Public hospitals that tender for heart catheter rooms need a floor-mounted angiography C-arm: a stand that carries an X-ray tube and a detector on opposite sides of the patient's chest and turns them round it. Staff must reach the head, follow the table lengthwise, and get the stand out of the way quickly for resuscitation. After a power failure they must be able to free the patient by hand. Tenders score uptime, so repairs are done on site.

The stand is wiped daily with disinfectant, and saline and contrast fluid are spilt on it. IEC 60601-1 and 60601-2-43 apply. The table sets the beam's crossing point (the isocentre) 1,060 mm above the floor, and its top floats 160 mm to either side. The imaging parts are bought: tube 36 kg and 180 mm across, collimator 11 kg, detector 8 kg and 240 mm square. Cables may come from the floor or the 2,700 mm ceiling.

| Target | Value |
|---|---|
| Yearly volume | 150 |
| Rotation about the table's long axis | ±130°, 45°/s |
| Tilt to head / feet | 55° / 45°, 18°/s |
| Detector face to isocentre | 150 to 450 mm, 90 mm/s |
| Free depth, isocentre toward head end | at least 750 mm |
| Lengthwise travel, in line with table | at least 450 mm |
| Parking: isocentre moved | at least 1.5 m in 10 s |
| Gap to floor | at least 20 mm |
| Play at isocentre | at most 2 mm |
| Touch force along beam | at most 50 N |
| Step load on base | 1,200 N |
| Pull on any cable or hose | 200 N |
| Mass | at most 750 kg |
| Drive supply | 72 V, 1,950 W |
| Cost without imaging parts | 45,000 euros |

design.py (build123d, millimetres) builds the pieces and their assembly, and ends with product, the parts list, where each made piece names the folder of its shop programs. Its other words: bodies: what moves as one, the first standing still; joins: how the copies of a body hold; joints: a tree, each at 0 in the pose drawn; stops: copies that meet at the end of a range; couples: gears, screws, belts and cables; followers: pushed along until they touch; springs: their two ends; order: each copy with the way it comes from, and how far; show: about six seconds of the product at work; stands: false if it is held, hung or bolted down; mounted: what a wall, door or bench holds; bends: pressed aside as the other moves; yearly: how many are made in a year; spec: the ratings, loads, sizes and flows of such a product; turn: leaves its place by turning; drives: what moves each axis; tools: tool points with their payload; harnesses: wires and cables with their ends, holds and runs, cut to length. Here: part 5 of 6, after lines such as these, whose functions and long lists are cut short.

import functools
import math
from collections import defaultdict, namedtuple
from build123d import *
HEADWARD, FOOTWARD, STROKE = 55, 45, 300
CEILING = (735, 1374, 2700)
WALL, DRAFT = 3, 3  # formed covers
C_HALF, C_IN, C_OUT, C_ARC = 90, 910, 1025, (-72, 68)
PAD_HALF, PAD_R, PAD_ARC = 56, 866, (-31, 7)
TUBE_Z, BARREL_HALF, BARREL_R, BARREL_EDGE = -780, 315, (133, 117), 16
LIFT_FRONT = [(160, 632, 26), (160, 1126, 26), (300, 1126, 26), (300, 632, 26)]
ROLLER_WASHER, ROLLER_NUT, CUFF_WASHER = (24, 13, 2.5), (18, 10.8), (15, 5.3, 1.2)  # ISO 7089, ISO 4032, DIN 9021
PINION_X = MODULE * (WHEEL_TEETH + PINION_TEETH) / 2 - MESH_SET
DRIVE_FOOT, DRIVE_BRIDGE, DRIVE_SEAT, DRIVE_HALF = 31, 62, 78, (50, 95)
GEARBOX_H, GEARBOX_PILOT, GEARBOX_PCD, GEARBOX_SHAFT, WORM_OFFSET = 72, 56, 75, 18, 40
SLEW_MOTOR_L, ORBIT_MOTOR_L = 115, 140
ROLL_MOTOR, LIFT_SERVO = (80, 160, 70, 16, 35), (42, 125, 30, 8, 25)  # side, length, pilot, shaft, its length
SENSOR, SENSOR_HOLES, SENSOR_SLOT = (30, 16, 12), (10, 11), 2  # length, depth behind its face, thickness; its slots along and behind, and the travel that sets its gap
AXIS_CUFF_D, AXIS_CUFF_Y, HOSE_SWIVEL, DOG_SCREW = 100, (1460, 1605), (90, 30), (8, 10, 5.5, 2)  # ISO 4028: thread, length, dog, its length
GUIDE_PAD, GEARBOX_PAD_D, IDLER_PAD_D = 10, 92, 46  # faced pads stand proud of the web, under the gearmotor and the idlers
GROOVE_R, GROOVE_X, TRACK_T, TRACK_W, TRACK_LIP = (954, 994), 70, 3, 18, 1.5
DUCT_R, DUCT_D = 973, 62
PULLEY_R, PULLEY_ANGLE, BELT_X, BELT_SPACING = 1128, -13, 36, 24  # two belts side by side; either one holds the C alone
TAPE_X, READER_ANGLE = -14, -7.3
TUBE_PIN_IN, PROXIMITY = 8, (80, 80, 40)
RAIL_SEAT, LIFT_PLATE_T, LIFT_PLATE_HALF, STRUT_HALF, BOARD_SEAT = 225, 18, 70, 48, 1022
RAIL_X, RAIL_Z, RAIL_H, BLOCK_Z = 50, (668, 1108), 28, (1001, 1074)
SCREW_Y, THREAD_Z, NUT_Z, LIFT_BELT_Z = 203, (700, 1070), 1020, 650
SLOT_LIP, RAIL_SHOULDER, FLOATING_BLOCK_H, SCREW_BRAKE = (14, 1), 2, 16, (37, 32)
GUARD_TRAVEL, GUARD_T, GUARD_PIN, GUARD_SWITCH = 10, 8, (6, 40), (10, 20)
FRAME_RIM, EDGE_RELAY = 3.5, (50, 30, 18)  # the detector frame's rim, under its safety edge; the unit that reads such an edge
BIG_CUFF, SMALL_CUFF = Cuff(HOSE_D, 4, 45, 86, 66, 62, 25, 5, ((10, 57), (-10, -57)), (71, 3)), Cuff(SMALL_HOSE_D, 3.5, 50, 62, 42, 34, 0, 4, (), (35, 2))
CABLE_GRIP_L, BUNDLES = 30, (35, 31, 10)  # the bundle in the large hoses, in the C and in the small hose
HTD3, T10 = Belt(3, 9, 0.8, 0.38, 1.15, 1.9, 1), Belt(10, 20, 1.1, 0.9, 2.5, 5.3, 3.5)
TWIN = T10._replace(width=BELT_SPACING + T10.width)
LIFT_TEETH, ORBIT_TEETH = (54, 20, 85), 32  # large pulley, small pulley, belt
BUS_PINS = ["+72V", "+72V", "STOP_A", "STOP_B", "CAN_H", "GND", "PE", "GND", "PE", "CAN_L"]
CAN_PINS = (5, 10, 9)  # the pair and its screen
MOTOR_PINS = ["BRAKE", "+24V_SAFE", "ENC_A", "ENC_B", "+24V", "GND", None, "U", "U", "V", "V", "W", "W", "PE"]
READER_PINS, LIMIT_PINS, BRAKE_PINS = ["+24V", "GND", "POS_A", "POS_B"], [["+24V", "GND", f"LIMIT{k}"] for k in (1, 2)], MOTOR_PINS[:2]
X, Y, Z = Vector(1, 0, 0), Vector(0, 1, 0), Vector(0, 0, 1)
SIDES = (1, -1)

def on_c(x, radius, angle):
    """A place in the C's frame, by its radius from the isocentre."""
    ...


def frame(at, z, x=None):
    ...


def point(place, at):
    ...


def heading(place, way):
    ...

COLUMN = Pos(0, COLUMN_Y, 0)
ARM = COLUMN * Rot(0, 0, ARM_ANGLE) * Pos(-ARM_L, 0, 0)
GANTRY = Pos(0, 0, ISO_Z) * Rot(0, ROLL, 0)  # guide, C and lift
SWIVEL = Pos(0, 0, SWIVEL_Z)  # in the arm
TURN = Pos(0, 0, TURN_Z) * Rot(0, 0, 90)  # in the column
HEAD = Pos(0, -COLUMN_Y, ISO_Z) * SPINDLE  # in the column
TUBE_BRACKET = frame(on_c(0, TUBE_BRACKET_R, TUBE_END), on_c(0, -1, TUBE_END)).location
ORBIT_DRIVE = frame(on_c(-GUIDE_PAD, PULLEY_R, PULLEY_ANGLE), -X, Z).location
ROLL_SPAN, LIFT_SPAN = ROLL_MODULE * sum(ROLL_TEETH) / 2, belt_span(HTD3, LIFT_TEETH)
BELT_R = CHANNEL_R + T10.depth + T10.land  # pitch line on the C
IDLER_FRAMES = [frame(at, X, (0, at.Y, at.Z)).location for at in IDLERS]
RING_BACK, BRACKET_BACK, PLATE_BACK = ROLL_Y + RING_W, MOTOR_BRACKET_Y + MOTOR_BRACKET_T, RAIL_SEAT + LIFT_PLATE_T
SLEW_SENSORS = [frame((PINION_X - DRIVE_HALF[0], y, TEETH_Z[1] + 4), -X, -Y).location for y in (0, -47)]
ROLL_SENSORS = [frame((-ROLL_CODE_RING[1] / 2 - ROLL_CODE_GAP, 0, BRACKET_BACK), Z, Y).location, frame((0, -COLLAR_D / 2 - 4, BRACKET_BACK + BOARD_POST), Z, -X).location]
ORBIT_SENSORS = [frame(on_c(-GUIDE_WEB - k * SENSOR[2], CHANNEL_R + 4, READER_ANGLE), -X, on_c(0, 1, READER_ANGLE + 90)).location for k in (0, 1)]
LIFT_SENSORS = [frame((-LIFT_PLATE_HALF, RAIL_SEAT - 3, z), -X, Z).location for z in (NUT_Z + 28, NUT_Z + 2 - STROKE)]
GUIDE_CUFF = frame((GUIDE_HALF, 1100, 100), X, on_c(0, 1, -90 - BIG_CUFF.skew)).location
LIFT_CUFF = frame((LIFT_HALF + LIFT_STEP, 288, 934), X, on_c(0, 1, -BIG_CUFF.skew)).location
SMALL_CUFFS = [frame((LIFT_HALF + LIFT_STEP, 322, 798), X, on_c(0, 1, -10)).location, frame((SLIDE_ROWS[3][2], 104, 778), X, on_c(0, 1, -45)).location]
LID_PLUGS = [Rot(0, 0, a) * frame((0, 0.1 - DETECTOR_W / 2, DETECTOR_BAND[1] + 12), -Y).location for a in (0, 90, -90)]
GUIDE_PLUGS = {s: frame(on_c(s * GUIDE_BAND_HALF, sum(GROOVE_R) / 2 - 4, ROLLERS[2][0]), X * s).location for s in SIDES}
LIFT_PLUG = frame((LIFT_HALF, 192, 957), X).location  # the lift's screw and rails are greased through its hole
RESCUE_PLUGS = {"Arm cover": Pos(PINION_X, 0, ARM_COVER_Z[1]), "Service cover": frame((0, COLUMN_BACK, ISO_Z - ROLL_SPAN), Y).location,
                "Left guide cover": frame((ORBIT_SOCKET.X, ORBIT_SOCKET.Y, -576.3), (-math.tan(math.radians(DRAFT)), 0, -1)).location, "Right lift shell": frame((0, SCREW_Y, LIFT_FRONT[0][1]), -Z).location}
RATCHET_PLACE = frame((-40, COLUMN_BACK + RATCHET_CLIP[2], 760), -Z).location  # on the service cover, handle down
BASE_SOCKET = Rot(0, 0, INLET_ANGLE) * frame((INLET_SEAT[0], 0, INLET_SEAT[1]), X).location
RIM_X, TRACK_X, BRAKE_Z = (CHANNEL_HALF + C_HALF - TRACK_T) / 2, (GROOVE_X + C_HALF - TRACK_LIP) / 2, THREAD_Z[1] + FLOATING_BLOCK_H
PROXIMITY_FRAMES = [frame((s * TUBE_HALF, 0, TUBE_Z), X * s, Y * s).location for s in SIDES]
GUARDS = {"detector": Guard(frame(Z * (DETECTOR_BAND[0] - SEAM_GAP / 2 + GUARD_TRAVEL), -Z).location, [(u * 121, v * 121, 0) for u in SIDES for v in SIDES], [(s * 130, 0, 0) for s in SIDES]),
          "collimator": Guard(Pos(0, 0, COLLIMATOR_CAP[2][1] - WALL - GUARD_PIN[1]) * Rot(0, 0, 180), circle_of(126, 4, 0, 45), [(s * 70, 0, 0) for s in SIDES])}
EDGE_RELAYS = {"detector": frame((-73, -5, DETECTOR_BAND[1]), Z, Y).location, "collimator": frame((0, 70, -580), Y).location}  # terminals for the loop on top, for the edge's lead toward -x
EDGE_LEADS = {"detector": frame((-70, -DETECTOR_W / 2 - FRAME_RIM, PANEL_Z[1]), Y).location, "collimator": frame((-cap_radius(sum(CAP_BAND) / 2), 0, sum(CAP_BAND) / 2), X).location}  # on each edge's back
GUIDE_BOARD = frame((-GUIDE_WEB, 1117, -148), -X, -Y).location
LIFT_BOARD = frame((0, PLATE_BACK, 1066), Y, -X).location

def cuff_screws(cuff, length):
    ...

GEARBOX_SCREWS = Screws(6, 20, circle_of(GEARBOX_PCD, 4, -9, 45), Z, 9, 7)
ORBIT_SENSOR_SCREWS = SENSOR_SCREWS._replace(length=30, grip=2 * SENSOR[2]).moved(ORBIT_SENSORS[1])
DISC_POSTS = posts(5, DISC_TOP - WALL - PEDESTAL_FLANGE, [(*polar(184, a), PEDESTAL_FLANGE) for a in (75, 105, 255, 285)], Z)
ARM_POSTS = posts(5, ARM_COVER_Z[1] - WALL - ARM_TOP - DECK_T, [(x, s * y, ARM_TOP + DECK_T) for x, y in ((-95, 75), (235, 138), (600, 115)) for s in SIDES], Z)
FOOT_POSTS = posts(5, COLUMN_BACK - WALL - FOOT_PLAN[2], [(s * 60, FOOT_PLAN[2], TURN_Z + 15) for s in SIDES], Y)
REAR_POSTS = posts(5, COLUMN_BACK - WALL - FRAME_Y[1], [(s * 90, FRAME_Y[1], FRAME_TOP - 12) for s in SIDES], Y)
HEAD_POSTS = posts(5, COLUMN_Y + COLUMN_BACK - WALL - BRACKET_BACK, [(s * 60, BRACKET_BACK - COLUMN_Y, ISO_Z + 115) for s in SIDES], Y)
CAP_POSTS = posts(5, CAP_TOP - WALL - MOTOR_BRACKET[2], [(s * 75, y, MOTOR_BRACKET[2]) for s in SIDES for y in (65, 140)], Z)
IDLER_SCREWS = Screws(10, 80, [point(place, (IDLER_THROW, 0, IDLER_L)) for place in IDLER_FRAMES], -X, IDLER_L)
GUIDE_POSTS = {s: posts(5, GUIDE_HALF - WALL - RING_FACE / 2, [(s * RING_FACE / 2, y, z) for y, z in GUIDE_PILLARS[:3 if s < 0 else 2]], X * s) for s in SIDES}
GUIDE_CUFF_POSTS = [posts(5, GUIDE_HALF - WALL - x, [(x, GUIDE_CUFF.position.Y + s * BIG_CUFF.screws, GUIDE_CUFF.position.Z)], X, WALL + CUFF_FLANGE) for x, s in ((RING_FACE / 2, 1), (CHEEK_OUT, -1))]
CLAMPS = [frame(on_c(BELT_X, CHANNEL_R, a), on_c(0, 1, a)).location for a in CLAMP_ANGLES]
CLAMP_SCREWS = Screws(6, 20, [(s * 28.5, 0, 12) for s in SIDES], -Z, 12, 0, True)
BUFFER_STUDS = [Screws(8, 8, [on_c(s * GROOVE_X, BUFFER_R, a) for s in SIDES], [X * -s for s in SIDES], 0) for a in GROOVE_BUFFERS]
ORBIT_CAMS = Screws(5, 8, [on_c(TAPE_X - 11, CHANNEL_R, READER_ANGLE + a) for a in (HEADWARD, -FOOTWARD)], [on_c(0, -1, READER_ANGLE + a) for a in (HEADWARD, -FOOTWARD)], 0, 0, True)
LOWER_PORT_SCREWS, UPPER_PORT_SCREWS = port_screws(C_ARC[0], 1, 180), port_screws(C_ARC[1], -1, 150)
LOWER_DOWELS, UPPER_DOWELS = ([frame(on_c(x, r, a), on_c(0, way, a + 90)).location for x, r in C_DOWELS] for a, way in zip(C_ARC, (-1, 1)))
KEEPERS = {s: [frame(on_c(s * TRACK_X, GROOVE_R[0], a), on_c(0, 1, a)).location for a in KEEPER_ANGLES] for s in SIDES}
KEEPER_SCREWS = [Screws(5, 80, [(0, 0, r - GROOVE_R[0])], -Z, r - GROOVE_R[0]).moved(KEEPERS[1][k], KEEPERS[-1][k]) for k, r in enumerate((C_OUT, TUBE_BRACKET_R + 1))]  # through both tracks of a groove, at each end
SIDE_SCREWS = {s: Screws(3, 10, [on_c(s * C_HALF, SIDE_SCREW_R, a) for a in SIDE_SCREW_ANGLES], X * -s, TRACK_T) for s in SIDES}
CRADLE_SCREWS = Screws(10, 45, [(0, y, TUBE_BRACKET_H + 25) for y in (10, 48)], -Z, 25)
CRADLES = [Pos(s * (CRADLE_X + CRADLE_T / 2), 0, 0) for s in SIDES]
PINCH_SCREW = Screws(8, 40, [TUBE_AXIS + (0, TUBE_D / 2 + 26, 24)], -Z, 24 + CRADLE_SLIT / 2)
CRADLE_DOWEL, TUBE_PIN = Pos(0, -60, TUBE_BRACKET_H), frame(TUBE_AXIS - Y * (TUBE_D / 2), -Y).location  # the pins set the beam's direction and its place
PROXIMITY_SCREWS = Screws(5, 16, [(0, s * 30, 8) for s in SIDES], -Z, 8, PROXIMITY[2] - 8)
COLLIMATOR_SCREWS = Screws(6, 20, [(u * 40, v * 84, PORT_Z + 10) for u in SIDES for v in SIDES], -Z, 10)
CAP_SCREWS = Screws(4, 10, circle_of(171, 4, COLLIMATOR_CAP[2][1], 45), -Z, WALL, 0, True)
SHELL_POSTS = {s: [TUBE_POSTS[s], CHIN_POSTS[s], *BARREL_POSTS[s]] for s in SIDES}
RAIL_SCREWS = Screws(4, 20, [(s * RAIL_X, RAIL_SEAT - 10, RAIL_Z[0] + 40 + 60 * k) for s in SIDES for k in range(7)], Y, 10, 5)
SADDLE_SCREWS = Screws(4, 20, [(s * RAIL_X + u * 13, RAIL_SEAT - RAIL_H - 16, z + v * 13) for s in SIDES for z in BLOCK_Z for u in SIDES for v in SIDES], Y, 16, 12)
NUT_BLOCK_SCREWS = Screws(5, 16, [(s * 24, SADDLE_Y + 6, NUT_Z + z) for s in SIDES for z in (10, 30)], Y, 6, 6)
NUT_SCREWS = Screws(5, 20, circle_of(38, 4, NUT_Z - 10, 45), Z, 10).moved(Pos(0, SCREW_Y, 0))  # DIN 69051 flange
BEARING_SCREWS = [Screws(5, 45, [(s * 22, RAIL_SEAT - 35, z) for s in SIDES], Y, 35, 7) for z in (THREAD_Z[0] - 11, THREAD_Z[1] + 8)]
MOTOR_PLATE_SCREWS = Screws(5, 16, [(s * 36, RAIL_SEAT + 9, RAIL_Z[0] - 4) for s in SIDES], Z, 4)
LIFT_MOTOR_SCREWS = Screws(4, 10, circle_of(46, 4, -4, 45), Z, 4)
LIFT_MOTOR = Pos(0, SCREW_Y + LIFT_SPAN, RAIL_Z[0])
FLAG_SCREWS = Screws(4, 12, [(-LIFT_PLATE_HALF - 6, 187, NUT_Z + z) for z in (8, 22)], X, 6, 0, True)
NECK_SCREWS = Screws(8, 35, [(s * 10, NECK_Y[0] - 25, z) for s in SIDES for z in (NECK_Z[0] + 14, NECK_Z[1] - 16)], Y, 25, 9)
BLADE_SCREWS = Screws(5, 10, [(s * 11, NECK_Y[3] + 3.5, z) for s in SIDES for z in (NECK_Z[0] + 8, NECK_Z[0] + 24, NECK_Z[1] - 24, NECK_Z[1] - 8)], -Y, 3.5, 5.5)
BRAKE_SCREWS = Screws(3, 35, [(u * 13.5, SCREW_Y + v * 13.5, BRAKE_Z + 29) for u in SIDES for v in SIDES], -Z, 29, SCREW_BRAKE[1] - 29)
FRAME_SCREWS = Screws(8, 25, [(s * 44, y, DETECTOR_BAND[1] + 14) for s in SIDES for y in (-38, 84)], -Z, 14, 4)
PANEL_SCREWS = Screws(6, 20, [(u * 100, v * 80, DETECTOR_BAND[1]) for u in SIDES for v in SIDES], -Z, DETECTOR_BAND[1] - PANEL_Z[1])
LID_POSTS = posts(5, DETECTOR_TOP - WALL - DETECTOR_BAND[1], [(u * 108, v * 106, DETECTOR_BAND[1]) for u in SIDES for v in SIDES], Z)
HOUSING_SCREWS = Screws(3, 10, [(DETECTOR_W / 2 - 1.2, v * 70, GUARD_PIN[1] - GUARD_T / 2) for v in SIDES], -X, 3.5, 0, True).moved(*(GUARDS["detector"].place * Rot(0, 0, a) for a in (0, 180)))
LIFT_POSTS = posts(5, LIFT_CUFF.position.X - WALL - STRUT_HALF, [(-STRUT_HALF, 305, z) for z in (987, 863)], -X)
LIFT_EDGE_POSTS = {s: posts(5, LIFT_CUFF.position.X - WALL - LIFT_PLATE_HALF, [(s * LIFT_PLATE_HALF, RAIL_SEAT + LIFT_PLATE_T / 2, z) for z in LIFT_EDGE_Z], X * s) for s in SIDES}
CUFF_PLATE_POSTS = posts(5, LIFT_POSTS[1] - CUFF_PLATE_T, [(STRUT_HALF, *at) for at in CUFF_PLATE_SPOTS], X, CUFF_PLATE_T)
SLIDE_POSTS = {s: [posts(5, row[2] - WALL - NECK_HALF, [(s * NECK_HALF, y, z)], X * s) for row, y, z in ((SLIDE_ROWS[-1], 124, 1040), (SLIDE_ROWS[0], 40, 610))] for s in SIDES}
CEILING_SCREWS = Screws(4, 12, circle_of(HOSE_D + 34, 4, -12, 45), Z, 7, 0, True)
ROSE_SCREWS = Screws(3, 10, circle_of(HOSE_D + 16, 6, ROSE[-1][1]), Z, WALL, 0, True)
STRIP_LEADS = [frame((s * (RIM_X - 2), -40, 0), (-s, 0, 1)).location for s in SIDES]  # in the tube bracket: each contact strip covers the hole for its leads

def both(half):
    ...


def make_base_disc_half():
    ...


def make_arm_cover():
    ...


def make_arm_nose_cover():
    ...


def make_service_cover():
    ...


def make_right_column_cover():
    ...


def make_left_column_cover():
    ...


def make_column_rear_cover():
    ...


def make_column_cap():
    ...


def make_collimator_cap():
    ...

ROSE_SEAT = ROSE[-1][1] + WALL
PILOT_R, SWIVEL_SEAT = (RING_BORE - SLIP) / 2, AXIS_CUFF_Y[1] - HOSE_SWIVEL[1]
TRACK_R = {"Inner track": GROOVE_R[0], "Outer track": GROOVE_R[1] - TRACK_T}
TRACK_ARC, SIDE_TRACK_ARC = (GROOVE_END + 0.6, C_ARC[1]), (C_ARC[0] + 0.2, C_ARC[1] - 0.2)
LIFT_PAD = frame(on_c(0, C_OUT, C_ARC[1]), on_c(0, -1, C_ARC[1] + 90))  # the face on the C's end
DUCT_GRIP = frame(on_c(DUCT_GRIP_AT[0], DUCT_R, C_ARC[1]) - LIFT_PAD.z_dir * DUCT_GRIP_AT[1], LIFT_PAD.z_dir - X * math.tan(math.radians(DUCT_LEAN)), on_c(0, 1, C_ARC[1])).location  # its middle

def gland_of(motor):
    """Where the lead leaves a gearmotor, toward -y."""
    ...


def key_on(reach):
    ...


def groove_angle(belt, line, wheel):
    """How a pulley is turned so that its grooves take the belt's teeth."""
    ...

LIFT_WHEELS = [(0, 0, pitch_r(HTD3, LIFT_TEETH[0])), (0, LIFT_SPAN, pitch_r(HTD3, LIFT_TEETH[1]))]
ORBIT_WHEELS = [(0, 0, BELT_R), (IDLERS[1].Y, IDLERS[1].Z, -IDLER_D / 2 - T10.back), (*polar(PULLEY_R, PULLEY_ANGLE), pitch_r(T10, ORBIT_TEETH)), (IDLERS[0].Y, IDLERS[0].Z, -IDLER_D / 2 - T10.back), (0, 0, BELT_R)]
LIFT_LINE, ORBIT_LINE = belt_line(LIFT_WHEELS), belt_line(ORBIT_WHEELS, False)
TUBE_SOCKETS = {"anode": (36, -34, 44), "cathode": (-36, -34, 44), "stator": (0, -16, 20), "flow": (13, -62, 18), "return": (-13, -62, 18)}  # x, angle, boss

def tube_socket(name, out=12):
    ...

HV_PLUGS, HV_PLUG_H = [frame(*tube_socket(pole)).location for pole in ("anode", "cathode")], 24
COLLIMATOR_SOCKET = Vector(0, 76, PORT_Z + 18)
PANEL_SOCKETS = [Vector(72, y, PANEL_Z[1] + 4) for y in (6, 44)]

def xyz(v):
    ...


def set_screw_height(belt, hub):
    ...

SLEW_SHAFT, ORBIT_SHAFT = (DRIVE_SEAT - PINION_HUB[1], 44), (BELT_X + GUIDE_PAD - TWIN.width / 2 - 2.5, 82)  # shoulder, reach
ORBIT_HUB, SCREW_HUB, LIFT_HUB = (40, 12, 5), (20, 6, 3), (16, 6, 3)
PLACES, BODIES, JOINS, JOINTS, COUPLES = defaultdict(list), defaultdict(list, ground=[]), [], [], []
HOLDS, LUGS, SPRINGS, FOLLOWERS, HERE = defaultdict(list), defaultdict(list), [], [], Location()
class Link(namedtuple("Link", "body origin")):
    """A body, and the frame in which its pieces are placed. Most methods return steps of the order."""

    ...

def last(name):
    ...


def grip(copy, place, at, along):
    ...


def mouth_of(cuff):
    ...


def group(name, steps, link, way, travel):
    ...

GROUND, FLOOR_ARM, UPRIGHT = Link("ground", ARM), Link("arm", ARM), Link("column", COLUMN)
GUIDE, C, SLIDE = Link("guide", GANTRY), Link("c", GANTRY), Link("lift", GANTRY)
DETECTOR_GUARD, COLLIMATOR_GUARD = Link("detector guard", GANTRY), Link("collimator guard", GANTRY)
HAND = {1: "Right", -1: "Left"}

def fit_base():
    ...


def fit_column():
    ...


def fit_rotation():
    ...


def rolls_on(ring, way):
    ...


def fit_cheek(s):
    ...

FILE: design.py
def fit_orbit():
    GUIDE.hinge("orbit", Plane.YZ.location, "c", range=[-HEADWARD, FOOTWARD])
    belt_plane, pitch = Plane.YZ.offset(BELT_X).location, 360 / ORBIT_TEETH
    groove = groove_angle(T10, ORBIT_LINE, ORBIT_WHEELS[2])
    pulley = GUIDE.hinge("orbit pulley", belt_plane * Pos(*ORBIT_WHEELS[2][:2]) * Rot(0, 0, groove + pitch * round((180 + PULLEY_ANGLE - groove) / pitch)))
    shaft, motor = pulley.at(Pos(0, 0, -BELT_X - GUIDE_PAD) * Rot(180, 0, 0)), GUIDE.at(ORBIT_DRIVE)
    unit = motor.bring([motor.copy("Orbit gearmotor"), shaft.copy("Orbit gearmotor shaft")]) + shaft.put("Key", X, 10, [key_on(ORBIT_SHAFT[1])])
    steps = group("orbit gearmotor", unit, GUIDE, -X, 160) + motor.screw(GEARBOX_SCREWS) + pulley.put("Orbit pulley", Z, 90) + pulley.set_screw(5, 6, (GEARBOX_SHAFT / 2 + 2.5, 0, set_screw_height(TWIN, ORBIT_HUB)))
    for k, place in enumerate(IDLER_FRAMES, 1):
        here = GUIDE.at(place)
        steps += here.bring([here.copy("Idler core"), here.hinge(f"idler {k}").copy("Idler ring")], Z, 100)
        rolls_on("Idler ring", "Orbit belt-1")
    steps += GUIDE.screw(IDLER_SCREWS) + GUIDE.put("Position reader", -X, 90, ORBIT_SENSORS[:1]) + GUIDE.put("Limit switch", -X, 90, ORBIT_SENSORS[1:]) + GUIDE.screw(ORBIT_SENSOR_SCREWS)
    steps += GUIDE.board(GUIDE_BOARD) + GUIDE.earths("Guide body")
    glued, from_end = ("C profile", "glue"), {"at": xyz(GANTRY.position), "axis": [round(c, 8) for c in heading(GANTRY, X)], "angle": TRACK_ARC[1] - TRACK_ARC[0] + 1}
    arc = C.put("C profile") + C.dowels(LOWER_DOWELS, "C profile") + C.put("Tube bracket", on_c(0, -1, C_ARC[0] + 90), 40, [TUBE_BRACKET]) + C.screw(LOWER_PORT_SCREWS)
    arc += [{**step, "turn": from_end} for name in TRACK_R for s in SIDES for step in C.put(name, X * s, 25, [Pos(s * TRACK_X, 0, 0)])]
    for s, way_round in zip(SIDES, (HERE, Rot(sum(C_ARC), 0, 0) * Rot(0, 180, 0))):
        arc += C.put("Track keeper", X * s, 25, KEEPERS[s]) + C.put("Side track", X * s, 10, [Pos(s * (C_HALF - TRACK_T / 2), 0, 0) * way_round]) + C.drive_in("Countersunk screw M3x10", SIDE_SCREWS[s], 15)
    for screws, studs in zip(KEEPER_SCREWS, BUFFER_STUDS):
        arc += C.drive_in("Countersunk screw M5x80", screws, 85) + C.drive_in("Stop pin", studs, 30)
    arc += C.lay("Code tape", Pos(TAPE_X, 0, 0), glued) + C.screw(ORBIT_CAMS)
    arc += C.at(Rot(sum(PAD_ARC) / 2, 0, 0)).put("Head pad", -Y, 50, join=glued)
    steps += group("c", arc, C, on_c(0, -1, PULLEY_ANGLE), 100) + fit_cheek(-1)
    steps += [step for place in CLAMPS for step in C.at(place).put("Belt comb", Z, 20)]
    steps += [{"put": [C.copy("Orbit belt", lane), GUIDE.copy("Orbit belt loop", lane)], "in_place": "threaded"} for lane in (belt_plane * Pos(0, 0, z) for z in both(BELT_SPACING / 2))]
    for place in CLAMPS:
        steps += C.at(place).put("Belt clamp", Z, 20) + C.at(place).screw(CLAMP_SCREWS)
    COUPLES.extend({"follows": "orbit pulley", "drive": "orbit", "ratio": round(BELT_R / ORBIT_WHEELS[2][2], 3), "between": ["Orbit pulley-1", f"Orbit belt-{k}"], "belt": f"Orbit belt loop-{k}"} for k in (1, 2))
    return steps + fit_cheek(1) + GUIDE.clips("Left cheek")


def fit_tube():
    bracket = C.at(TUBE_BRACKET)
    steps = bracket.clips("Tube bracket") + bracket.dowels([place * CRADLE_DOWEL for place in CRADLES], "Tube bracket")
    unit = C.put("X-ray tube") + C.earths("X-ray tube")
    for s, place in zip(SIDES, CRADLES):
        unit += bracket.put("Tube cradle", X * s, 220, [place], ("X-ray tube", "clamp"))
        unit += bracket.at(place * TUBE_PIN).put("Dowel", Z, 30, [Pos(0, 0, -TUBE_PIN_IN)], ("Tube cradle", "press")) + bracket.at(place).screw(PINCH_SCREW)
    unit += C.put("High-voltage plug", heading(HV_PLUGS[0], Z), 90, HV_PLUGS)
    steps += group("tube", unit, bracket, Z, 60) + bracket.screw(CRADLE_SCREWS.moved(*CRADLES)) + C.put("Collimator", Z, 30) + C.screw(COLLIMATOR_SCREWS) + C.guard("collimator") + C.edge_relay("collimator")
    for place in PROXIMITY_FRAMES:
        steps += C.at(place).put("Proximity switch", Z, 20) + C.at(place).screw(PROXIMITY_SCREWS)
    for s in SIDES:
        steps += C.lay("Contact strip", Pos(s * RIM_X, 0, 0), ("C profile", "glue"))
        JOINS.append([last("Contact strip"), "Tube bracket-1", "glue"])
    return steps


def fit_lift():
    C.slide("lift", Pos(0, SCREW_Y, NUT_Z), STROKE)
    unit = C.put("Lift bracket") + C.cable_grip(BUNDLES[1], DUCT_GRIP * Pos(0, 0, -CABLE_GRIP_L / 2), "Lift bracket") + C.earths("Lift bracket")
    steps = C.dowels(UPPER_DOWELS, "C profile") + group("lift bracket", unit, C, -LIFT_PAD.z_dir, 40) + C.screw(UPPER_PORT_SCREWS)
    for s in SIDES:
        rail = C.copy("Rail", Pos(s * RAIL_X, RAIL_SEAT, RAIL_Z[0]))
        steps += C.bring([rail], -Y, 30)
    steps += C.screw(RAIL_SCREWS)
    for z in BLOCK_Z:
        steps += SLIDE.put("Rail block", Z, RAIL_Z[1] + 40 - z, [Pos(s * RAIL_X, RAIL_SEAT, z) for s in SIDES])
    axis = C.at(Pos(0, SCREW_Y, 0))
    screw = axis.hinge("lift screw", Pos(0, 0, THREAD_Z[0]) * Rot(0, 0, groove_angle(HTD3, LIFT_LINE, LIFT_WHEELS[0])))
    bearing = lambda number, z, way: axis.bring([axis.copy(f"Bearing {number} outer", Pos(0, 0, z)), screw.copy(f"Bearing {number} inner", Pos(0, 0, z - THREAD_Z[0]))], way, 15)
    buffers = lambda z, way, on: axis.put("Lift buffer", way, 10, [Pos(s * 23.5, 0, z) for s in SIDES], (on, "glue"))
    fixed = C.put("Fixed bearing block") + bearing(6001, THREAD_Z[0] - 8, Z) + bearing(6001, THREAD_Z[0] - 22, -Z) + buffers(THREAD_Z[0], Z, "Fixed bearing block")
    floating = C.put("Floating bearing block") + bearing(6000, THREAD_Z[1], -Z) + buffers(THREAD_Z[1] - 10, -Z, "Floating bearing block")
    JOINS.append(["Bearing 6001 inner-1", "Ball screw-1", "press"])  # a push fit, held on the shoulder by the lock nut's preload
    JOINS.append(["Bearing 6000 outer-1", "Floating bearing block-1", "press"])
    steps += [{"group": "fixed bearing", "steps": fixed}, {"group": "floating bearing", "steps": floating}]
    pulley = screw.at(Pos(0, 0, LIFT_BELT_Z - THREAD_Z[0]))
    unit = C.bring([screw.copy("Ball screw"), SLIDE.copy("Ball nut", Pos(0, SCREW_Y, NUT_Z))]) + SLIDE.put("Nut block", Z, 70) + SLIDE.screw(NUT_SCREWS)
    unit += C.bring(["@fixed bearing"], -Z, 70) + screw.put("Lock nut", -Z, 40, [Pos(0, 0, -22) * Rot(180, 0, 0)]) + C.bring(["@floating bearing"], Z, 30)
    unit += pulley.put("Screw pulley", -Z, 30) + pulley.set_screw(3, 5, (4, 0, set_screw_height(HTD3, SCREW_HUB)))
    steps += group("ball screw", unit, C, -Y, 60) + C.screw(*BEARING_SCREWS)
    brake = [axis.copy("Screw brake", Pos(0, 0, BRAKE_Z)), screw.copy("Screw brake hub", Pos(0, 0, BRAKE_Z - THREAD_Z[0]))]  # holds the slide's 0.2 N m without the belt
    steps += axis.bring(brake, Z, 40) + C.screw(BRAKE_SCREWS)
    motor = C.at(LIFT_MOTOR)
    rotor = motor.hinge("lift rotor", Rot(0, 0, groove_angle(HTD3, LIFT_LINE, LIFT_WHEELS[1])))
    pulley = rotor.at(Pos(0, 0, LIFT_BELT_Z - RAIL_Z[0]))
    unit = motor.bring([motor.copy("Lift motor"), rotor.copy("Lift rotor")]) + C.put("Lift motor plate", -Z, 40) + motor.screw(LIFT_MOTOR_SCREWS)
    unit += pulley.put("Lift motor pulley", -Z, 30) + pulley.set_screw(3, 5, (LIFT_SERVO[3] / 2 - 1, 0, set_screw_height(HTD3, LIFT_HUB)))
    steps += group("lift motor", unit, C, Y, 60) + C.screw(MOTOR_PLATE_SCREWS) + axis.lay("Lift belt", Pos(0, 0, LIFT_BELT_Z))
    COUPLES.append({"follows": "lift screw", "drive": "lift", "ratio": 360 / 5, "between": ["Ball screw-1", "Ball nut-1"], "unit": True})
    COUPLES.append({"follows": "lift rotor", "drive": "lift screw", "between": ["Lift motor pulley-1", "Screw pulley-1"], "belt": "Lift belt-1"})
    saddle = SLIDE.put("Saddle") + SLIDE.put("Detector neck", -Y, 20) + SLIDE.screw(BLADE_SCREWS)
    steps += group("saddle", saddle, SLIDE, -Y, 40) + SLIDE.screw(SADDLE_SCREWS, NUT_BLOCK_SCREWS) + SLIDE.put("Switch flag", -X, 20) + SLIDE.screw(FLAG_SCREWS)
    steps += C.sensor("Limit switch", LIFT_SENSORS[0]) + C.sensor("Limit switch", LIFT_SENSORS[1]) + C.board(LIFT_BOARD) + C.clips("Lift bracket")
    detector = SLIDE.put("Detector frame") + SLIDE.put("Detector panel", -Z, 50) + SLIDE.screw(PANEL_SCREWS) + SLIDE.guard("detector") + SLIDE.earths("Detector frame")
    detector += SLIDE.edge_relay("detector") + SLIDE.lay("Detector band", join=("Detector frame", "glue")) + SLIDE.stand(LID_POSTS) + SLIDE.put("Detector lid", Z, 50)
    detector += SLIDE.put("Detector arm", Z, 60) + SLIDE.screw(FRAME_SCREWS, travel=60) + DETECTOR_GUARD.put("Detector housing", -Z, 70) + DETECTOR_GUARD.screw(HOUSING_SCREWS)
    return steps + group("detector", detector, SLIDE, -Y, 60) + SLIDE.screw(NECK_SCREWS)


def small_cuff(link, shell, place):
    here = link.at(place)
    screws = cuff_screws(SMALL_CUFF, 12)
    return link.put(shell) + here.cuff("Small hose cuff", SMALL_CUFF, BUNDLES[2]) + here.screw(screws) + here.put("Nut M4", -Z, 8, [Pos(x, y, -WALL - 3.2) for x, y, _ in screws.seats])


def slot_lip(s):
    inside = Pos(0, LIFT_FRONT[0][0] + WALL + SLOT_LIP[1] / 2, 0) * Rot(0, 0, 90 - s * (90 - DRAFT))
    return C.put("Slot lip", Y, 10, [inside], (f"{HAND[s]} lift shell", "glue"))


def fit_covers():
    """The covers that carry the hose's cuffs come first; the others close the machine once it is wired."""
    steps = UPRIGHT.stand(FOOT_POSTS, REAR_POSTS, HEAD_POSTS, CAP_POSTS)
    steps += GUIDE.stand(*GUIDE_POSTS.values(), *GUIDE_CUFF_POSTS) + SLIDE.stand(*SLIDE_POSTS[1], *SLIDE_POSTS[-1])
    steps += C.stand(*SHELL_POSTS[1], *SHELL_POSTS[-1], LIFT_POSTS, *LIFT_EDGE_POSTS.values(), CUFF_PLATE_POSTS)
    on_guide, on_lift, seats = GUIDE.at(GUIDE_CUFF), C.at(LIFT_CUFF), cuff_screws(BIG_CUFF, 0).seats
    behind = [frame((x, y, -WALL), -Z).location for x, y in BIG_CUFF.more_screws]
    unit = GUIDE.put("Right guide cover") + on_guide.cuff("Hose cuff", BIG_CUFF, BUNDLES[0]) + on_guide.flange_screws(seats[2:])
    unit += on_guide.put("Cuff washer", -Z, 12, behind) + on_guide.put("Nut M5", -Z, 10, [place * Pos(0, 0, CUFF_WASHER[2]) for place in behind])
    steps += group("guide cover", unit, GUIDE, X, 150) + GUIDE.screw(GUIDE_POSTS[1][2]) + on_guide.flange_screws(seats[:2])
    steps += C.put("Cuff plate", X, 20) + C.drive_in("Countersunk screw M5x12", CUFF_PLATE_POSTS[2], 20)
    steps += group("lift shell", small_cuff(C, "Right lift shell", SMALL_CUFFS[0]) + slot_lip(1), C, X, 110) + C.screw(LIFT_EDGE_POSTS[1][2])
    steps += on_lift.cuff("Hose cuff", BIG_CUFF, BUNDLES[0]) + on_lift.flange_screws(seats)
    steps += fit_ceiling_cuff() + group("slide shell", small_cuff(SLIDE, "Right slide shell", SMALL_CUFFS[1]), SLIDE, X, 110) + SLIDE.screw(*(p[2] for p in SLIDE_POSTS[1]))
    steps += lock_hoses()
    steps += [step for angle in (0, 180) for step in GROUND.at(Rot(0, 0, angle)).put("Base disc half", Y, 400)] + GROUND.screw(DISC_POSTS[2])
    steps += FLOOR_ARM.put("Arm cover", -X, 650) + FLOOR_ARM.screw(ARM_POSTS[2]._replace(seats=ARM_POSTS[2].seats[:4])) + UPRIGHT.put("Service cover", Y, 200) + UPRIGHT.screw(FOOT_POSTS[2], REAR_POSTS[2])
    steps += UPRIGHT.put("Column rear cover", Y, 260) + UPRIGHT.screw(HEAD_POSTS[2])
    steps += UPRIGHT.put("Column cap", Z, 90) + UPRIGHT.screw(CAP_POSTS[2]) + GUIDE.put("Left guide cover", -X, 150) + GUIDE.screw(GUIDE_POSTS[-1][2])
    sealed = C.put("Right tube shell") + [step for name in ("Chin seal", "Barrel seal") for step in C.put(name, -X, 15, join=("Right tube shell", "glue"))]
    steps += group("tube shell", sealed, C, X, 320) + C.screw(*(p[2] for p in SHELL_POSTS[1])) + C.put("Left tube shell", -X, 320) + C.screw(*(p[2] for p in SHELL_POSTS[-1]))
    steps += COLLIMATOR_GUARD.put("Collimator cap", Z, 170) + COLLIMATOR_GUARD.screw(CAP_SCREWS, travel=70) + COLLIMATOR_GUARD.lay("Cap band", join=("Collimator cap", "glue"))
    steps += group("left lift shell", C.put("Left lift shell") + slot_lip(-1), C, -X, 110) + C.screw(LIFT_POSTS[2], LIFT_EDGE_POSTS[-1][2])
    steps += [step for s in SIDES for step in GUIDE.at(GUIDE_PLUGS[s]).put("Guide plug", Z, 10, join=(f"{HAND[s]} guide cover", "snap"))]
    steps += [step for place in LID_PLUGS for step in SLIDE.at(place).put("Lid plug", Z, 10, join=("Detector lid", "snap"))]
    steps += C.at(LIFT_PLUG).put("Lift plug", Z, 10, join=("Right lift shell", "snap"))
    steps += [step for link, (cover, place) in zip((FLOOR_ARM, UPRIGHT, GUIDE, C), RESCUE_PLUGS.items()) for step in link.at(place).put("Rescue plug", Z, 10, join=(cover, "snap"))]
    steps += UPRIGHT.put("Ratchet clip", Y, 10, [RATCHET_PLACE * Pos(0, 0, z) for z in (52, 125)], ("Service cover", "glue")) + UPRIGHT.put("Rescue ratchet", Y, 20, [RATCHET_PLACE])
    JOINS.extend(["Rescue ratchet-1", f"Ratchet clip-{k}", "snap"] for k in (1, 2))
    return steps + SLIDE.put("Left slide shell", -X, 110) + SLIDE.screw(*(p[2] for p in SLIDE_POSTS[-1]), LID_POSTS[2])


OUTLET = Link("ground", Pos(CEILING))


def fit_ceiling_cuff():
    cuff = OUTLET.put("Ceiling cuff") + OUTLET.cable_grip(BUNDLES[0], Pos(0, 0, -8 - CABLE_GRIP_L), "Ceiling cuff")
    return OUTLET.put("Ceiling plate", -Z, 20) + group("ceiling cuff", cuff, OUTLET, -Z, 20) + OUTLET.screw(CEILING_SCREWS, travel=140)


def lock_hoses():
    """Each hose goes into its cuff as far as its lock ring; the bead, which waits on the hose, is drawn over the ring and solvent-welded."""
    steps = OUTLET.at(frame(Z * (ROSE_SEAT + BIG_CUFF.lock[1]), -Z).location).lock_ring("Hose lock ring", BIG_CUFF) + OUTLET.put("Ceiling rose", -Z, 140) + OUTLET.screw(ROSE_SCREWS)
    for cuff, (socket, ring, bead), ends in ((BIG_CUFF, ("Hose cuff", "Hose lock ring", "Cuff bead"), (GUIDE.at(GUIDE_CUFF), C.at(LIFT_CUFF))),
                                             (SMALL_CUFF, ("Small hose cuff", "Small lock ring", "Small cuff bead"), (C.at(SMALL_CUFFS[0]), SLIDE.at(SMALL_CUFFS[1])))):
        for k, link in enumerate(ends, 1):
            steps += link.at(mouth_of(cuff)).lock_ring(ring, cuff) + link.at(mouth_of(cuff)).put(bead, Z, 20)
            JOINS.append([last(bead), f"{socket}-{k}", "glue"])
    return steps


ORDER = fit_base() + fit_column() + fit_rotation() + fit_orbit() + fit_tube() + fit_lift() + fit_covers()

# ================================================================ wiring
# Supply: 72 V from the cabinet, which also holds the fuses, the braking resistor and the safety relay. Each pole has two pins and two wires.
#   floor, 16 A slow fuse: base socket -> board 1 (swivel, 3 A) -> board 2 (column turn, 3 A) -> board 3 (C rotation, 12 A at the reducer's rated torque, 20 A peak); the stand swings only while the C is braked
#   hose, 10 A slow fuse: board 4 (orbit, 6.2 A, 12.4 A peak) -> board 5 (lift, 2.4 A, 6 A peak)
#   The cabinet's controller holds both feeds to 27 A in all, by gentler ramps when rotation, orbit and lift start together.
# Each feed has a CAN line of its own, a screened twisted pair that ends at its last board, and the two stop channels.
# Stop: each channel is 24 V from the cabinet, through the buttons and the safety relay, to a relay coil on every board; no board can feed it.
#   Either channel takes the supply from gates and brakes after 30 ms. A suppressor empties the coils, so that the brakes bite 20 ms later;
#   the gates live on a capacitor for 0.2 s, in which the motors brake too. The lift runs on 5.5 mm at most, of its guard's 10.
#   When the brakes close on a swinging stand, the clutches of swivel and column turn slip, and spare their worms and shafts.
# Guards: two closed loops go to the safety relay (24 V, 50 mA). One holds the detector's two switches and its safety edge, the other the collimator's,
#   the tube's proximity switches and the contact strips. The switches take a touch along the beam, the edges one from the side.
#   Each edge also senses a body 60 mm away (NEAR): from 45 degrees a second the C is down to a creep of 3 within 40 mm, and from creep it stops within 2 mm of a touch.
# Release: while a key at the table is held, the cabinet bridges the guard loops, and the axes back off at creep. Without power the ratchet on the column winds
#   the lift (5 mm a turn, 2 N m), the rotation (8 mm, 6 N m) and the orbit (3 mm, 3 N m) through their closed brakes, so that nothing can fall;
#   a quarter turn of it on the swivel's gearmotor opens its clutch, and the stand is pushed clear of the table.
# Earth: 4 mm2 leads on studs of their own run from the base socket to arm and column, and from the cabinet to guide, C, tube and detector (40 milliohms at most).
# Each board makes 24 V (1 A: brakes, encoders, sensors), 12 V (gates) and 3.3 V. J3 takes its motor with brake and encoder, J4 the axis's read head or
# the lift screw's encoder, J5 and J6 the limit switches, J7 the lift screw's brake. If the two encoders of an axis differ, it is braked.
# High voltage (+-62.5 kV), the anode's stator, coolant, collimator (24 V) and detector (24 V, fibre) come from their own cabinets through the hose.
#   The braid of each high-voltage cable is earthed at the generator and, through the plug's ring nut, at the tube; these cables bend on 65 mm or more.
SIZES = {"+72V": ("AWG16 flex red", 6), "GND": ("AWG16 flex black", 6), "PE": ("AWG16 flex green-yellow", 0), "STOP_A": ("AWG24 flex orange", 0.1), "STOP_B": ("AWG24 flex violet", 0.1),
         "U": ("AWG18 flex brown", 6), "V": ("AWG18 flex black", 6), "W": ("AWG18 flex grey", 6), "BRAKE": ("AWG24 flex blue", 0.5), "+24V_SAFE": ("AWG24 flex red", 0.5)}
BOND = "4 mm2 flex green-yellow"
EDGES = {"collimator": "Cap band-1", "detector": "Detector band-1"}
POWER_PINS = [(pin, net) for pin, net in enumerate(BUS_PINS, 1) if pin not in CAN_PINS]
CORES, HOSE, SMALL_HOSE = ["brown", "blue", "black", "white"], "white conduit 60", "white conduit 30"
CEILING_WAY = [(715, 1410, 2100), (660, 1480, 1720), (565, 1600, 1500), (475, 1830, 1340), (195, 1985, 1295), (10, 1895, 1235), (-30, 1770, 1120)]
LOOP_WAY = [(285, 1035, -80), (325, 950, -235), (320, 765, -335), (320, 555, -255), (375, 485, -20), (390, 615, 255), (335, 675, 425), (300, 665, 625), (275, 500, 842)]  # from here on in the C's frame
SLIDE_WAY = [(190, 420, 760), (260, 410, 680), (270, 320, 630), (215, 210, 660)]
CUT = {  # free lengths, run by run
    "Floor bus": [485, 155, 235, 105],
    "Column bus": [185, 440, 225, 125, 120],
    "Board link": [270, 235],
    "Swivel drive": [240, 170, 110, 195, 135, 135],
    "Turn drive": [240, 170, 110, 465, 220, 150, 165],
    "Rotation drive": [200, 55, 205, 225, 280, 325, 335],
    "Orbit drive": [305, 265, 130, 140],
    "Lift drive": [90, 150, 150, 175, 125, 135, 200, 175],
    "Collimator edge": [185],
    "Detector edge": [130],
    "Strip 1": [85],
    "Strip 2": [85],
    "Hose": [33, 102, 2285, 55, 325, 310, 400, 165, 335, 25, 2400, 25, 300, 320, 290, 24, 695, 24, 295, 290, 375, 470, 425, 555, 180, 2440, 215, 215, 225, 268, 268, 390, 305, 470, 605, 610, 612, 612, 125, 65],
}


def socket(board, ref):
    return {"board": f"Axis board-{board}", "ref": ref, **({"amps": 13} if ref in ("J1", "J2", "J3") else {})}  # Mini-Fit with high-current contacts


def end(copy, place, at, out, by="lead", **more):
    return {"on": copy, "by": by, "at": xyz(point(place, at)), "out": xyz(heading(place, out)), **more}


def led(place, *points):
    return [xyz(point(place, at)) for at in points]


def breakout(at, along):
    return {"at": xyz(point(GANTRY, at)), "along": xyz(heading(GANTRY, along))}


def harness(name, after, ends, holds, runs, wires=(), cables=()):
    """Each run is (from, to, cover, points on its way)."""
    laid = [{"via": [a, length, *points, b], **({"cover": cover} if cover else {})} for (a, b, cover, points), length in zip(runs, CUT[name])]
    return {"name": name, "after": after, "ends": ends, "holds": holds, "runs": laid, "wires": list(wires), "cables": list(cables)}


def can_cable(a, b, first=0):
    cores = [[BUS_PINS[pin - 1], str(pin + first), str(pin), colour, 0.1] for pin, colour in zip(CAN_PINS, ("white", "blue", "green-yellow"))]  # the last one is the screen's sleeved drain wire
    return {"kind": "3x0.25 screened robot cable, twisted CAN pair and drain", "d": 4.4, "from": a, "to": b, "cores": cores}


def bus(a, b, *bonds):
    """The wires and cables of a feed, with the earth leads that run beside it."""
    return [[net, f"{a}.{pin}", f"{b}.{pin}", *SIZES[net]] for pin, net in POWER_PINS] + [["PE", *pins, BOND] for pins in bonds], [can_cable(a, b)]


def signal_cable(a, b, pins, amps=0.1):
    return {"kind": f"{len(pins)}x0.14 screened cable", "d": 3.2, "from": a, "to": b, "cores": [[net, str(pin), str(pin), colour, amps] for (pin, net), colour in zip(pins, CORES)]}


def axis_harness(name, after, board, motor, sensors, holds, runs, brake=None):
    """A motor with its brake and encoder, the axis's sensors as (socket, copy, place), and the place of a second brake, to their board."""
    ends, nets = {"motor": motor, "J3": socket(board, "J3")}, {"J4": READER_PINS, "J5": LIMIT_PINS[0], "J6": LIMIT_PINS[1], "J7": BRAKE_PINS}
    used = lambda pin, net: net in SIZES and net != "GND" and (board == 3 or MOTOR_PINS.index(net) + 1 == pin)  # only the rotation motor needs both pins of a phase
    wires = [[net, f"motor.{pin}", f"J3.{pin}", *SIZES[net]] for pin, net in enumerate(MOTOR_PINS, 1) if used(pin, net)]
    cables = [signal_cable("motor", "J3", [(MOTOR_PINS.index(net) + 1, net) for net in ("+24V", "GND", "ENC_A", "ENC_B")])]
    leads = [(ref, f"sensor {k}", end(copy, place, (0, SENSOR[1], SENSOR[2] / 2), Y)) for k, (ref, copy, place) in enumerate(sensors, 1)]
    leads += [(ref, lead, end("Screw brake-1", brake, (x, SCREW_BRAKE[0] / 2, SCREW_BRAKE[1] - 3), Y)) for ref, lead, x in (("J4", "encoder", 4), ("J7", "brake", -6)) if brake]
    for ref, lead, unit in leads:
        ends |= {ref: socket(board, ref) | {"keyed": "by the length of its branch"}, lead: unit}
        cables.append(signal_cable(lead, ref, list(enumerate(nets[ref], 1)), 0.25 if ref == "J7" else 0.1))
    return harness(name, after, ends, holds, runs, wires, cables)


def slew_harness(name, k, place, more_holds, more_runs, fan):
    sensors = [("J4", f"Position reader-{k}", place * SLEW_SENSORS[0]), ("J5", f"Limit switch-{k}", place * SLEW_SENSORS[1])]
    holds = {"bracket": HOLDS["Drive bracket"][k - 1], **more_holds}
    runs = [("motor", "bracket", "braid", led(place, (-15, -50, 112), (50, -74, 100))), ("sensor 1", "bracket", None, led(place, (72, -22, 112), (82, -60, 112), (115, -66, 94))),
            ("sensor 2", "bracket", None, led(place, (84, -58, 102), (115, -68, 98))), *more_runs, *((list(holds)[-1], ref, "braid" if ref == "J3" else None, points) for ref, points in fan.items())]
    return axis_harness(name, list(holds.values())[-1]["by"], k, end(f"Slew gearmotor-{k}", place * Pos(PINION_X, 0, DRIVE_SEAT), gland_of(SLEW_MOTOR_L), -Y), sensors, holds, runs)

def strip_plug(k, out, mates):
    place = GANTRY * TUBE_BRACKET
    return {"by": "JST SM 2", "body": C.body, "at": xyz(point(place, (SIDES[k - 1] * 32, -8, 16))), "out": xyz(heading(place, out)), "row": xyz(heading(place, X)), "mates": mates}


def strip_harness(k):
    """A contact strip's own leads are threaded up into the tube bracket, and get their plug there."""
    ends = {"strip": end(f"Contact strip-{k}", GANTRY * TUBE_BRACKET * STRIP_LEADS[k - 1], (0, 0, 0), Z), "plug": strip_plug(k, -Y, f"Hose.strip {k}") | {"fitted_in_place": True}}
    wires = [[f"TUBE_GUARD_{GUARD_LOOPS['TUBE_GUARD'].index(f'strip {k}') + pin}", f"plug.{pin}", f"strip.{pin}", "AWG26 flex yellow", 0.05] for pin in (1, 2)]
    return harness(f"Strip {k}", f"Contact strip-{k}", ends, {}, [("strip", "plug", None, led(GANTRY * TUBE_BRACKET, (SIDES[k - 1] * 46, -44, 28)))], wires)


GUARD_LOOPS = {"TUBE_GUARD": ("switch 1", "switch 2", "collimator edge", "proximity 1", "proximity 2", "strip 1", "strip 2"), "DETECTOR_GUARD": ("switch 3", "switch 4", "detector edge")}


def hose_harness():
    """Everything that the C needs hangs from the ceiling, passes the hollow rotation axis, and loops over to the C's upper end."""
    in_c = lambda angle: on_c(0, DUCT_R, angle)
    switches = [GUARDS[name].place * Pos(at) for name in ("collimator", "detector") for at in GUARDS[name].switches]
    bonded = {"guide earth": "Guide body", "C earth": "Lift bracket", "tube earth": "X-ray tube", "detector earth": "Detector frame"}
    ends = {"cabinets": {"by": "open", "at": xyz(Vector(CEILING) + Z * 10), "out": [0, 0, -1]}, "guide": socket(4, "J1"), "guide out": socket(4, "J2"), "lift": socket(5, "J1"),
            "collimator": end("Collimator-1", GANTRY, COLLIMATOR_SOCKET, Y, "M12 4", exit=xyz(heading(GANTRY, -Z))), "panel": end("Detector panel-1", GANTRY, PANEL_SOCKETS[0], Z, "M12 4"), "image": end("Detector panel-1", GANTRY, PANEL_SOCKETS[1], Z, "LC"),
            **{name: end("X-ray tube-1", GANTRY, *tube_socket(name), by) for name, by in (("stator", "M12 power 4"), ("flow", "fitting"), ("return", "fitting"))},
            **{name: end("X-ray tube-1", GANTRY * HV_PLUGS[k - 1], (0, 0, HV_PLUG_H), Z, "solder", drawn=f"High-voltage plug-{k}", fitted_in_place=True) for k, name in enumerate(("anode", "cathode"), 1)},
            **{f"strip {k}": strip_plug(k, Y, f"Strip {k}.plug") for k in (1, 2)},
            **{f"{name} edge": end(f"Edge relay-{k}", GANTRY * EDGE_RELAYS[name], (0, 6, EDGE_RELAY[2]), Z, "spring", pitch=3.5, row=xyz(heading(GANTRY * EDGE_RELAYS[name], X))) for k, name in enumerate(EDGES, 1)},
            **{f"switch {k}": end(f"Guard switch-{k}", GANTRY * place, (0, -GUARD_SWITCH[0] / 2, 14), -Y, "solder") for k, place in enumerate(switches, 1)},
            **{f"proximity {k}": end(f"Proximity switch-{k}", GANTRY * place, (s * PROXIMITY[0] / 2, -22, 12), X * s, "screw") for k, (s, place) in enumerate(zip(SIDES, PROXIMITY_FRAMES), 1)},
            **{name: LUGS[piece][0] for name, piece in bonded.items()}}
    # A lock ring or rib in a corrugation holds each hose's end, and a grip behind it takes the bundle's weight and pull.
    # The C's rotation twists the bundle between the first two grips, over the whole hanging hose.
    holds = {"ceiling grip": HOLDS["grip in Ceiling cuff"][0], "axis": grip("Hose swivel-1", GANTRY, (0, SWIVEL_SEAT + HOSE_SWIVEL[1] / 2, 0), Y), "axis grip": HOLDS["grip in Axis cuff"][0],
             **dict(zip(("ceiling", "guide cuff", "lift cuff", "small cuff", "slide cuff"), HOLDS["Hose lock ring"] + HOLDS["Small lock ring"])),
             **dict(zip(("guide grip", "lift grip", "small grip", "slide grip"), HOLDS["grip in Hose cuff"] + HOLDS["grip in Small hose cuff"])),
             "in guide": breakout((0, 1215, 0), Y), "duct": HOLDS["grip in Lift bracket"][0], "at tube": HOLDS["Tube bracket"][0]}
    holds["slide grip"]["after"] = "@slide shell"  # the shell hangs on its hose while the detector is connected
    runs = [("cabinets", "ceiling grip", None, []), ("ceiling grip", "ceiling", None, []),
            ("ceiling", "axis", HOSE, led(HERE, *CEILING_WAY)),
            ("axis", "axis grip", None, []), ("axis grip", "in guide", "ties", []),
            ("in guide", "guide", None, led(GANTRY, (-35, 1150, 0), (-105, 1150, -40), (-112, 1155, -95))), ("in guide", "guide out", None, led(GANTRY, (-25, 1125, 0), (-105, 1115, -45), (-118, 1135, -140))),
            ("in guide", "guide earth", None, led(GANTRY, (-22, 1140, 20))),
            ("in guide", "guide grip", "braid", led(GANTRY, (8, 1135, 25), (45, 1108, 75), (100, 1100, 108))), ("guide grip", "guide cuff", None, []),
            ("guide cuff", "lift cuff", HOSE, led(GANTRY, *LOOP_WAY)), ("lift cuff", "lift grip", None, []),
            ("lift grip", "lift", None, led(GANTRY, (80, 282, 950), (62, 282, 1030), (55, 312, 1085))),
            ("lift grip", "C earth", None, led(GANTRY, (20, 262, 955), (-58, 285, 970))),
            ("lift grip", "small grip", "ties", led(GANTRY, (66, 276, 895), (66, 280, 825))), ("small grip", "small cuff", None, []),
            ("small cuff", "slide cuff", SMALL_HOSE, led(GANTRY, *SLIDE_WAY)), ("slide cuff", "slide grip", None, []),
            ("slide grip", "panel", None, led(GANTRY, (60, 50, 740), (70, 10, 650))), ("slide grip", "image", None, led(GANTRY, (62, 60, 740), (70, 44, 650))),
            ("slide grip", "detector earth", None, led(GANTRY, (50, 50, 740), (50, -15, 630), (70, -18, 560))),
            ("slide grip", "detector edge", "sleeve", led(GANTRY, (40, 30, 730), (32, -55, 640), (0, -66, 625), (-50, -45, 625), (-77, -10, 600))),
            ("slide grip", "switch 3", "sleeve", led(GANTRY, (55, 75, 740), (60, 80, 620), (75, 75, 558), (122, 35, 556), (130, 26, 530))),
            ("slide grip", "switch 4", "sleeve", led(GANTRY, (45, 40, 730), (38, -45, 620), (0, -62, 585), (-60, -40, 566), (-120, 20, 556), (-130, 26, 530))),
            ("lift grip", "duct", "ties", led(GANTRY, (100, 298, 929), (62, 292, 931), (25, 309, 924))),
            ("duct", "at tube", "ties", led(GANTRY, *(in_c(angle) for angle in range(C_ARC[1] - 4, C_ARC[0], -4)))),
            *(("at tube", name, None, []) for name in TUBE_SOCKETS), ("at tube", "collimator", None, led(GANTRY, (20, 160, -860), (20, 125, -760), (5, 108, -680))),
            ("at tube", "tube earth", None, led(GANTRY, (-20, 160, -860), (-42, 112, -785))), ("at tube", "collimator edge", "sleeve", led(GANTRY, (-15, 165, -860), (-22, 112, -740), (-24, 108, -660), (-6, 108, -595))),
            *(("at tube", f"switch {k}", "sleeve", led(GANTRY, (-s * 15, 165, -860), (-s * 35, 112, -740), (-s * 45, 104, -650), (-s * 60, 84, -550), (-s * 68, 50, -516))) for k, s in enumerate(SIDES, 1)),
            *(("at tube", f"proximity {k}", "sleeve", led(GANTRY, (s * 25, 90, -950), (s * 55, 10, -898), (s * 100, 0, -895), (s * 230, 75, -845), (s * 272, 75, TUBE_Z - 22))) for k, s in enumerate(SIDES, 1)),
            ("at tube", "strip 1", None, led(GANTRY * TUBE_BRACKET, (8, 72, 45), (22, 58, 52), (32, 28, 26))), ("at tube", "strip 2", None, [])]
    pins = iter(range(17, 99))
    cored = lambda kind, d, to, nets, amps: {"kind": kind, "d": d, "from": "cabinets", "to": to,
                                             "cores": [[net, str(next(pins)), str(k), "green-yellow" if net == "PE" else colour, amps] for k, (net, colour) in enumerate(zip(nets, CORES), 1)]}
    cables = [*(cored("4x1.5 screened high-voltage robot cable 75 kV, three cores and the braid", 13, pole, [*(f"{pole.upper()}_{core}" for core in ("COMMON", "LARGE", "SMALL")), "PE"], 4) for pole in ("anode", "cathode")),
              cored("4x1.0 screened robot cable", 7, "stator", ["STATOR_1", "STATOR_2", "STATOR_3", "PE"], 4),
              cored("4x0.75 screened robot cable", 6, "collimator", ["COLL_24V", "COLL_0V", "COLL_H", "COLL_L"], 2), cored("4x0.5 screened robot cable", 5, "panel", ["PANEL_24V", "PANEL_0V", "SYNC", "PE"], 2),
              {"kind": "fibre", "d": 3, "from": "cabinets", "to": "image"}, *({"kind": "PU hose 10x7", "d": 10, "from": "cabinets", "to": name} for name in ("flow", "return"))]
    for start, to, mm2, d, amps in (("cabinets", "guide", 1.0, 8.5, 4.3), ("guide out", "lift", 0.75, 7.5, 1.2)):
        cores = [[net, str(pin), str(pin), SIZES[net][0].split()[-1], min(amps, SIZES[net][1])] for pin, net in POWER_PINS]
        cables += [{"kind": f"7x{mm2} robot cable", "d": d, "from": start, "to": to, "cores": cores}, can_cable(start, to)]
    wires = [["PE", f"cabinets.{next(pins)}", f"{name}.1", BOND] for name in bonded]
    wires += [[net, f"cabinets.{next(pins)}", f"proximity {k}.{pin}", f"AWG26 flex {colour}", 0.03] for k in (1, 2) for pin, net, colour in ((3, "GUARD_24V", "brown"), (4, "GUARD_0V", "blue"))]
    wires += [[net, f"cabinets.{next(pins)}", f"{name} edge.{pin}", f"AWG26 flex {colour}", 0.03] for name in EDGES
              for pin, net, colour in ((3, "GUARD_24V", "brown"), (4, "GUARD_0V", "blue"), (5, f"{name.upper()}_NEAR", "white"))]
    for loop, units in GUARD_LOOPS.items():
        way = [f"cabinets.{next(pins)}", *(f"{unit}.{pin}" for unit in units for pin in (1, 2)), f"cabinets.{next(pins)}"]
        wires += [[f"{loop}_{k}", a, b, "AWG26 flex yellow", 0.05] for k, (a, b) in enumerate(zip(way[::2], way[1::2]), 1)]
    return harness("Hose", "@ceiling cuff", ends, holds, runs, wires, cables)


def edge_harness(k, name, way):
    """The screened lead from a safety edge to its relay."""
    ends = {"relay": end(f"Edge relay-{k}", GANTRY * EDGE_RELAYS[name], (-EDGE_RELAY[0] / 2, 5, EDGE_RELAY[2] / 2), -X, "spring"), "edge": end(EDGES[name], GANTRY * EDGE_LEADS[name], (0, 0, 0), Z, fitted_in_place=True)}
    return harness(f"{name.capitalize()} edge", ("Edge relay-1", "Detector band-1")[k - 1], ends, {}, [("relay", "edge", None, led(GANTRY, *way))], cables=[signal_cable("relay", "edge", [(1, "EDGE_A"), (2, "EDGE_B")], 0.01) | {"d": 2.4}])


DECK_CLIPS, COLUMN_CLIPS, LIFT_CLIPS = HOLDS["Arm deck"], HOLDS["Column"], HOLDS["Lift bracket"]
HARNESSES = [
    harness("Floor bus", DECK_CLIPS[2]["by"], {"base": end("Base socket-1", ARM * BASE_SOCKET, (0, 0, -6), -Z), "J1": socket(1, "J1") | {"fitted_in_place": True}, "arm": LUGS["Arm deck"][0]}, {"first": DECK_CLIPS[0], "second": DECK_CLIPS[1]},
            [("base", "first", "braid", led(ARM, (20, 20, 72), (-15, -15, 130), (-45, -5, 228), (-62, 60, 268), (-20, 112, 264))), ("first", "second", "braid", []),
             ("second", "J1", "braid", led(ARM, (265, 105, 270), (310, 55, 255))), ("second", "arm", None, [])], *bus("base", "J1", ("base.11", "arm.1"))),
    harness("Column bus", COLUMN_CLIPS[3]["by"], {"J2": socket(1, "J2") | {"after": "Axis board-1"}, "J1": socket(2, "J1"), "arm": LUGS["Arm deck"][1], "column": LUGS["Column"][0]}, {"deck": DECK_CLIPS[2], "wall": COLUMN_CLIPS[1]},
            [("J2", "deck", "braid", led(ARM, (258, 20, 235), (290, -30, 258))), ("deck", "wall", "conduit 13", led(COLUMN, (60, 0, 255), (10, -5, 295), (10, -30, 375), (70, -100, 450))),
             ("wall", "J1", "braid", led(COLUMN, (105, -85, 585), (75, -35, 600))), ("arm", "deck", None, led(ARM, (298, -70, 258))), ("wall", "column", None, [])], *bus("J2", "J1", ("arm.1", "column.1"))),
    harness("Board link", COLUMN_CLIPS[3]["by"], {"J2": socket(2, "J2"), "J1": socket(3, "J1")}, {"wall": COLUMN_CLIPS[2]},
            [("J2", "wall", "braid", led(COLUMN, (70, -30, 540), (125, -70, 580))), ("wall", "J1", "braid", led(COLUMN, (105, -85, 730), (75, -35, 750)))], *bus("J2", "J1")),
    slew_harness("Swivel drive", 1, ARM * SWIVEL, {}, [], {"J3": led(ARM, (270, -55, 228)), "J4": led(ARM, (225, -52, 212)), "J5": led(ARM, (222, -40, 212))}),
    slew_harness("Turn drive", 2, COLUMN * TURN, {"wall": COLUMN_CLIPS[0]}, [("bracket", "wall", "braid", led(COLUMN, (72, 176, 425), (66, 130, 472), (-20, 10, 490), (-100, -55, 440), (-105, -100, 430)))],
                 {"J3": led(COLUMN, (-100, -85, 560), (-65, -55, 595)), "J4": led(COLUMN, (-95, -90, 515), (-65, -72, 535)), "J5": led(COLUMN, (-90, -85, 510), (-52, -65, 530))}),
    axis_harness("Rotation drive", HOLDS["Motor bracket"][0]["by"], 3, end("Rotation motor-1", COLUMN * HEAD, (-ROLL_MOTOR[0] / 2 - 6, ROLL_SPAN, BRACKET_BACK + ROLL_MOTOR[1] - 14), -X),
                 [("J4", "Position reader-3", COLUMN * HEAD * ROLL_SENSORS[0]), ("J5", "Limit switch-3", COLUMN * HEAD * ROLL_SENSORS[1])], {"bracket": HOLDS["Motor bracket"][0], "edge": COLUMN_CLIPS[3]},
                 [("motor", "edge", "braid", led(COLUMN, (-105, 160, 925))), ("sensor 1", "bracket", None, []), ("sensor 2", "bracket", None, led(COLUMN, (-30, 52, 1142), (-80, 52, 1100))),
                  ("bracket", "edge", None, led(COLUMN, (-92, 58, 975), (-118, 112, 890))), ("edge", "J3", "braid", led(COLUMN, (-105, 80, 765))),
                  ("edge", "J4", None, led(COLUMN, (-110, 70, 730))), ("edge", "J5", None, led(COLUMN, (-100, 75, 720)))]),
    axis_harness("Orbit drive", HOLDS["Left cheek"][0]["by"], 4, end("Orbit gearmotor-1", GANTRY * ORBIT_DRIVE, gland_of(ORBIT_MOTOR_L), -Y),
                 [("J4", "Position reader-4", GANTRY * ORBIT_SENSORS[0]), ("J5", "Limit switch-4", GANTRY * ORBIT_SENSORS[1])], {"cheek": HOLDS["Left cheek"][0]},
                 [("motor", "cheek", "braid", led(GANTRY, (-70, 1045, -440), (-128, 1012, -355))), ("cheek", "J3", "braid", led(GANTRY, (-122, 1075, -215), (-110, 1090, -140))),
                  ("sensor 1", "J4", None, led(GANTRY, (-35, 1050, -135), (-66, 1062, -160))), ("sensor 2", "J5", None, led(GANTRY, (-48, 1052, -130), (-72, 1075, -158)))]),
    axis_harness("Lift drive", LIFT_CLIPS[1]["by"], 5, end("Lift motor-1", GANTRY * LIFT_MOTOR, (-LIFT_SERVO[0] / 2 - 6, 0, LIFT_SERVO[1] - 14), -X),
                 [("J5", "Limit switch-5", GANTRY * LIFT_SENSORS[0]), ("J6", "Limit switch-6", GANTRY * LIFT_SENSORS[1])], {"lower": LIFT_CLIPS[0], "upper": LIFT_CLIPS[1]},
                 [("motor", "lower", "braid", []), ("sensor 2", "lower", None, led(GANTRY, (-72, 265, 755))), ("lower", "upper", None, []), ("upper", "J3", "braid", led(GANTRY, (-72, 290, 1045), (-62, 318, 1085))),
                  ("upper", "J6", None, led(GANTRY, (-56, 285, 1022), (-35, 305, 1028))), ("sensor 1", "J5", None, led(GANTRY, (-72, 285, 1055), (-45, 300, 1045))),
                  ("encoder", "J4", None, led(GANTRY, (0, 275, 1115), (-15, 312, 1070))), ("brake", "J7", None, led(GANTRY, (-14, 275, 1115), (-25, 305, 1075)))], GANTRY * Pos(0, SCREW_Y, BRAKE_Z)),
    edge_harness(1, "collimator", [(-85, 84, -590), (-104, 45, -600)]),
    edge_harness(2, "detector", [(-75, -70, 553), (-71, -108, 556), (-70, -128, 542)]),
    *(strip_harness(k) for k in (1, 2)),
    hose_harness(),
]

if __name__ == "__main__":
    copies = lambda name, piece: [place * piece for place in PLACES[name]]
    assembly = Compound(children=[
        *copies("Base disc half", make_base_disc_half()),  # Base disc half
        *copies("Arm cover", make_arm_cover()),  # Arm cover
        *copies("Arm nose cover", make_arm_nose_cover()),  # Arm nose cover
        *copies("Right column cover", make_right_column_cover()),  # Right column cover
        *copies("Left column cover", make_left_column_cover()),  # Left column cover
        *copies("Column rear cover", make_column_rear_cover()),  # Column rear cover
        *copies("Service cover", make_service_cover()),  # Service cover
        *copies("Column cap", make_column_cap()),  # Column cap
        *copies("Collimator cap", make_collimator_cap()),  # Collimator cap
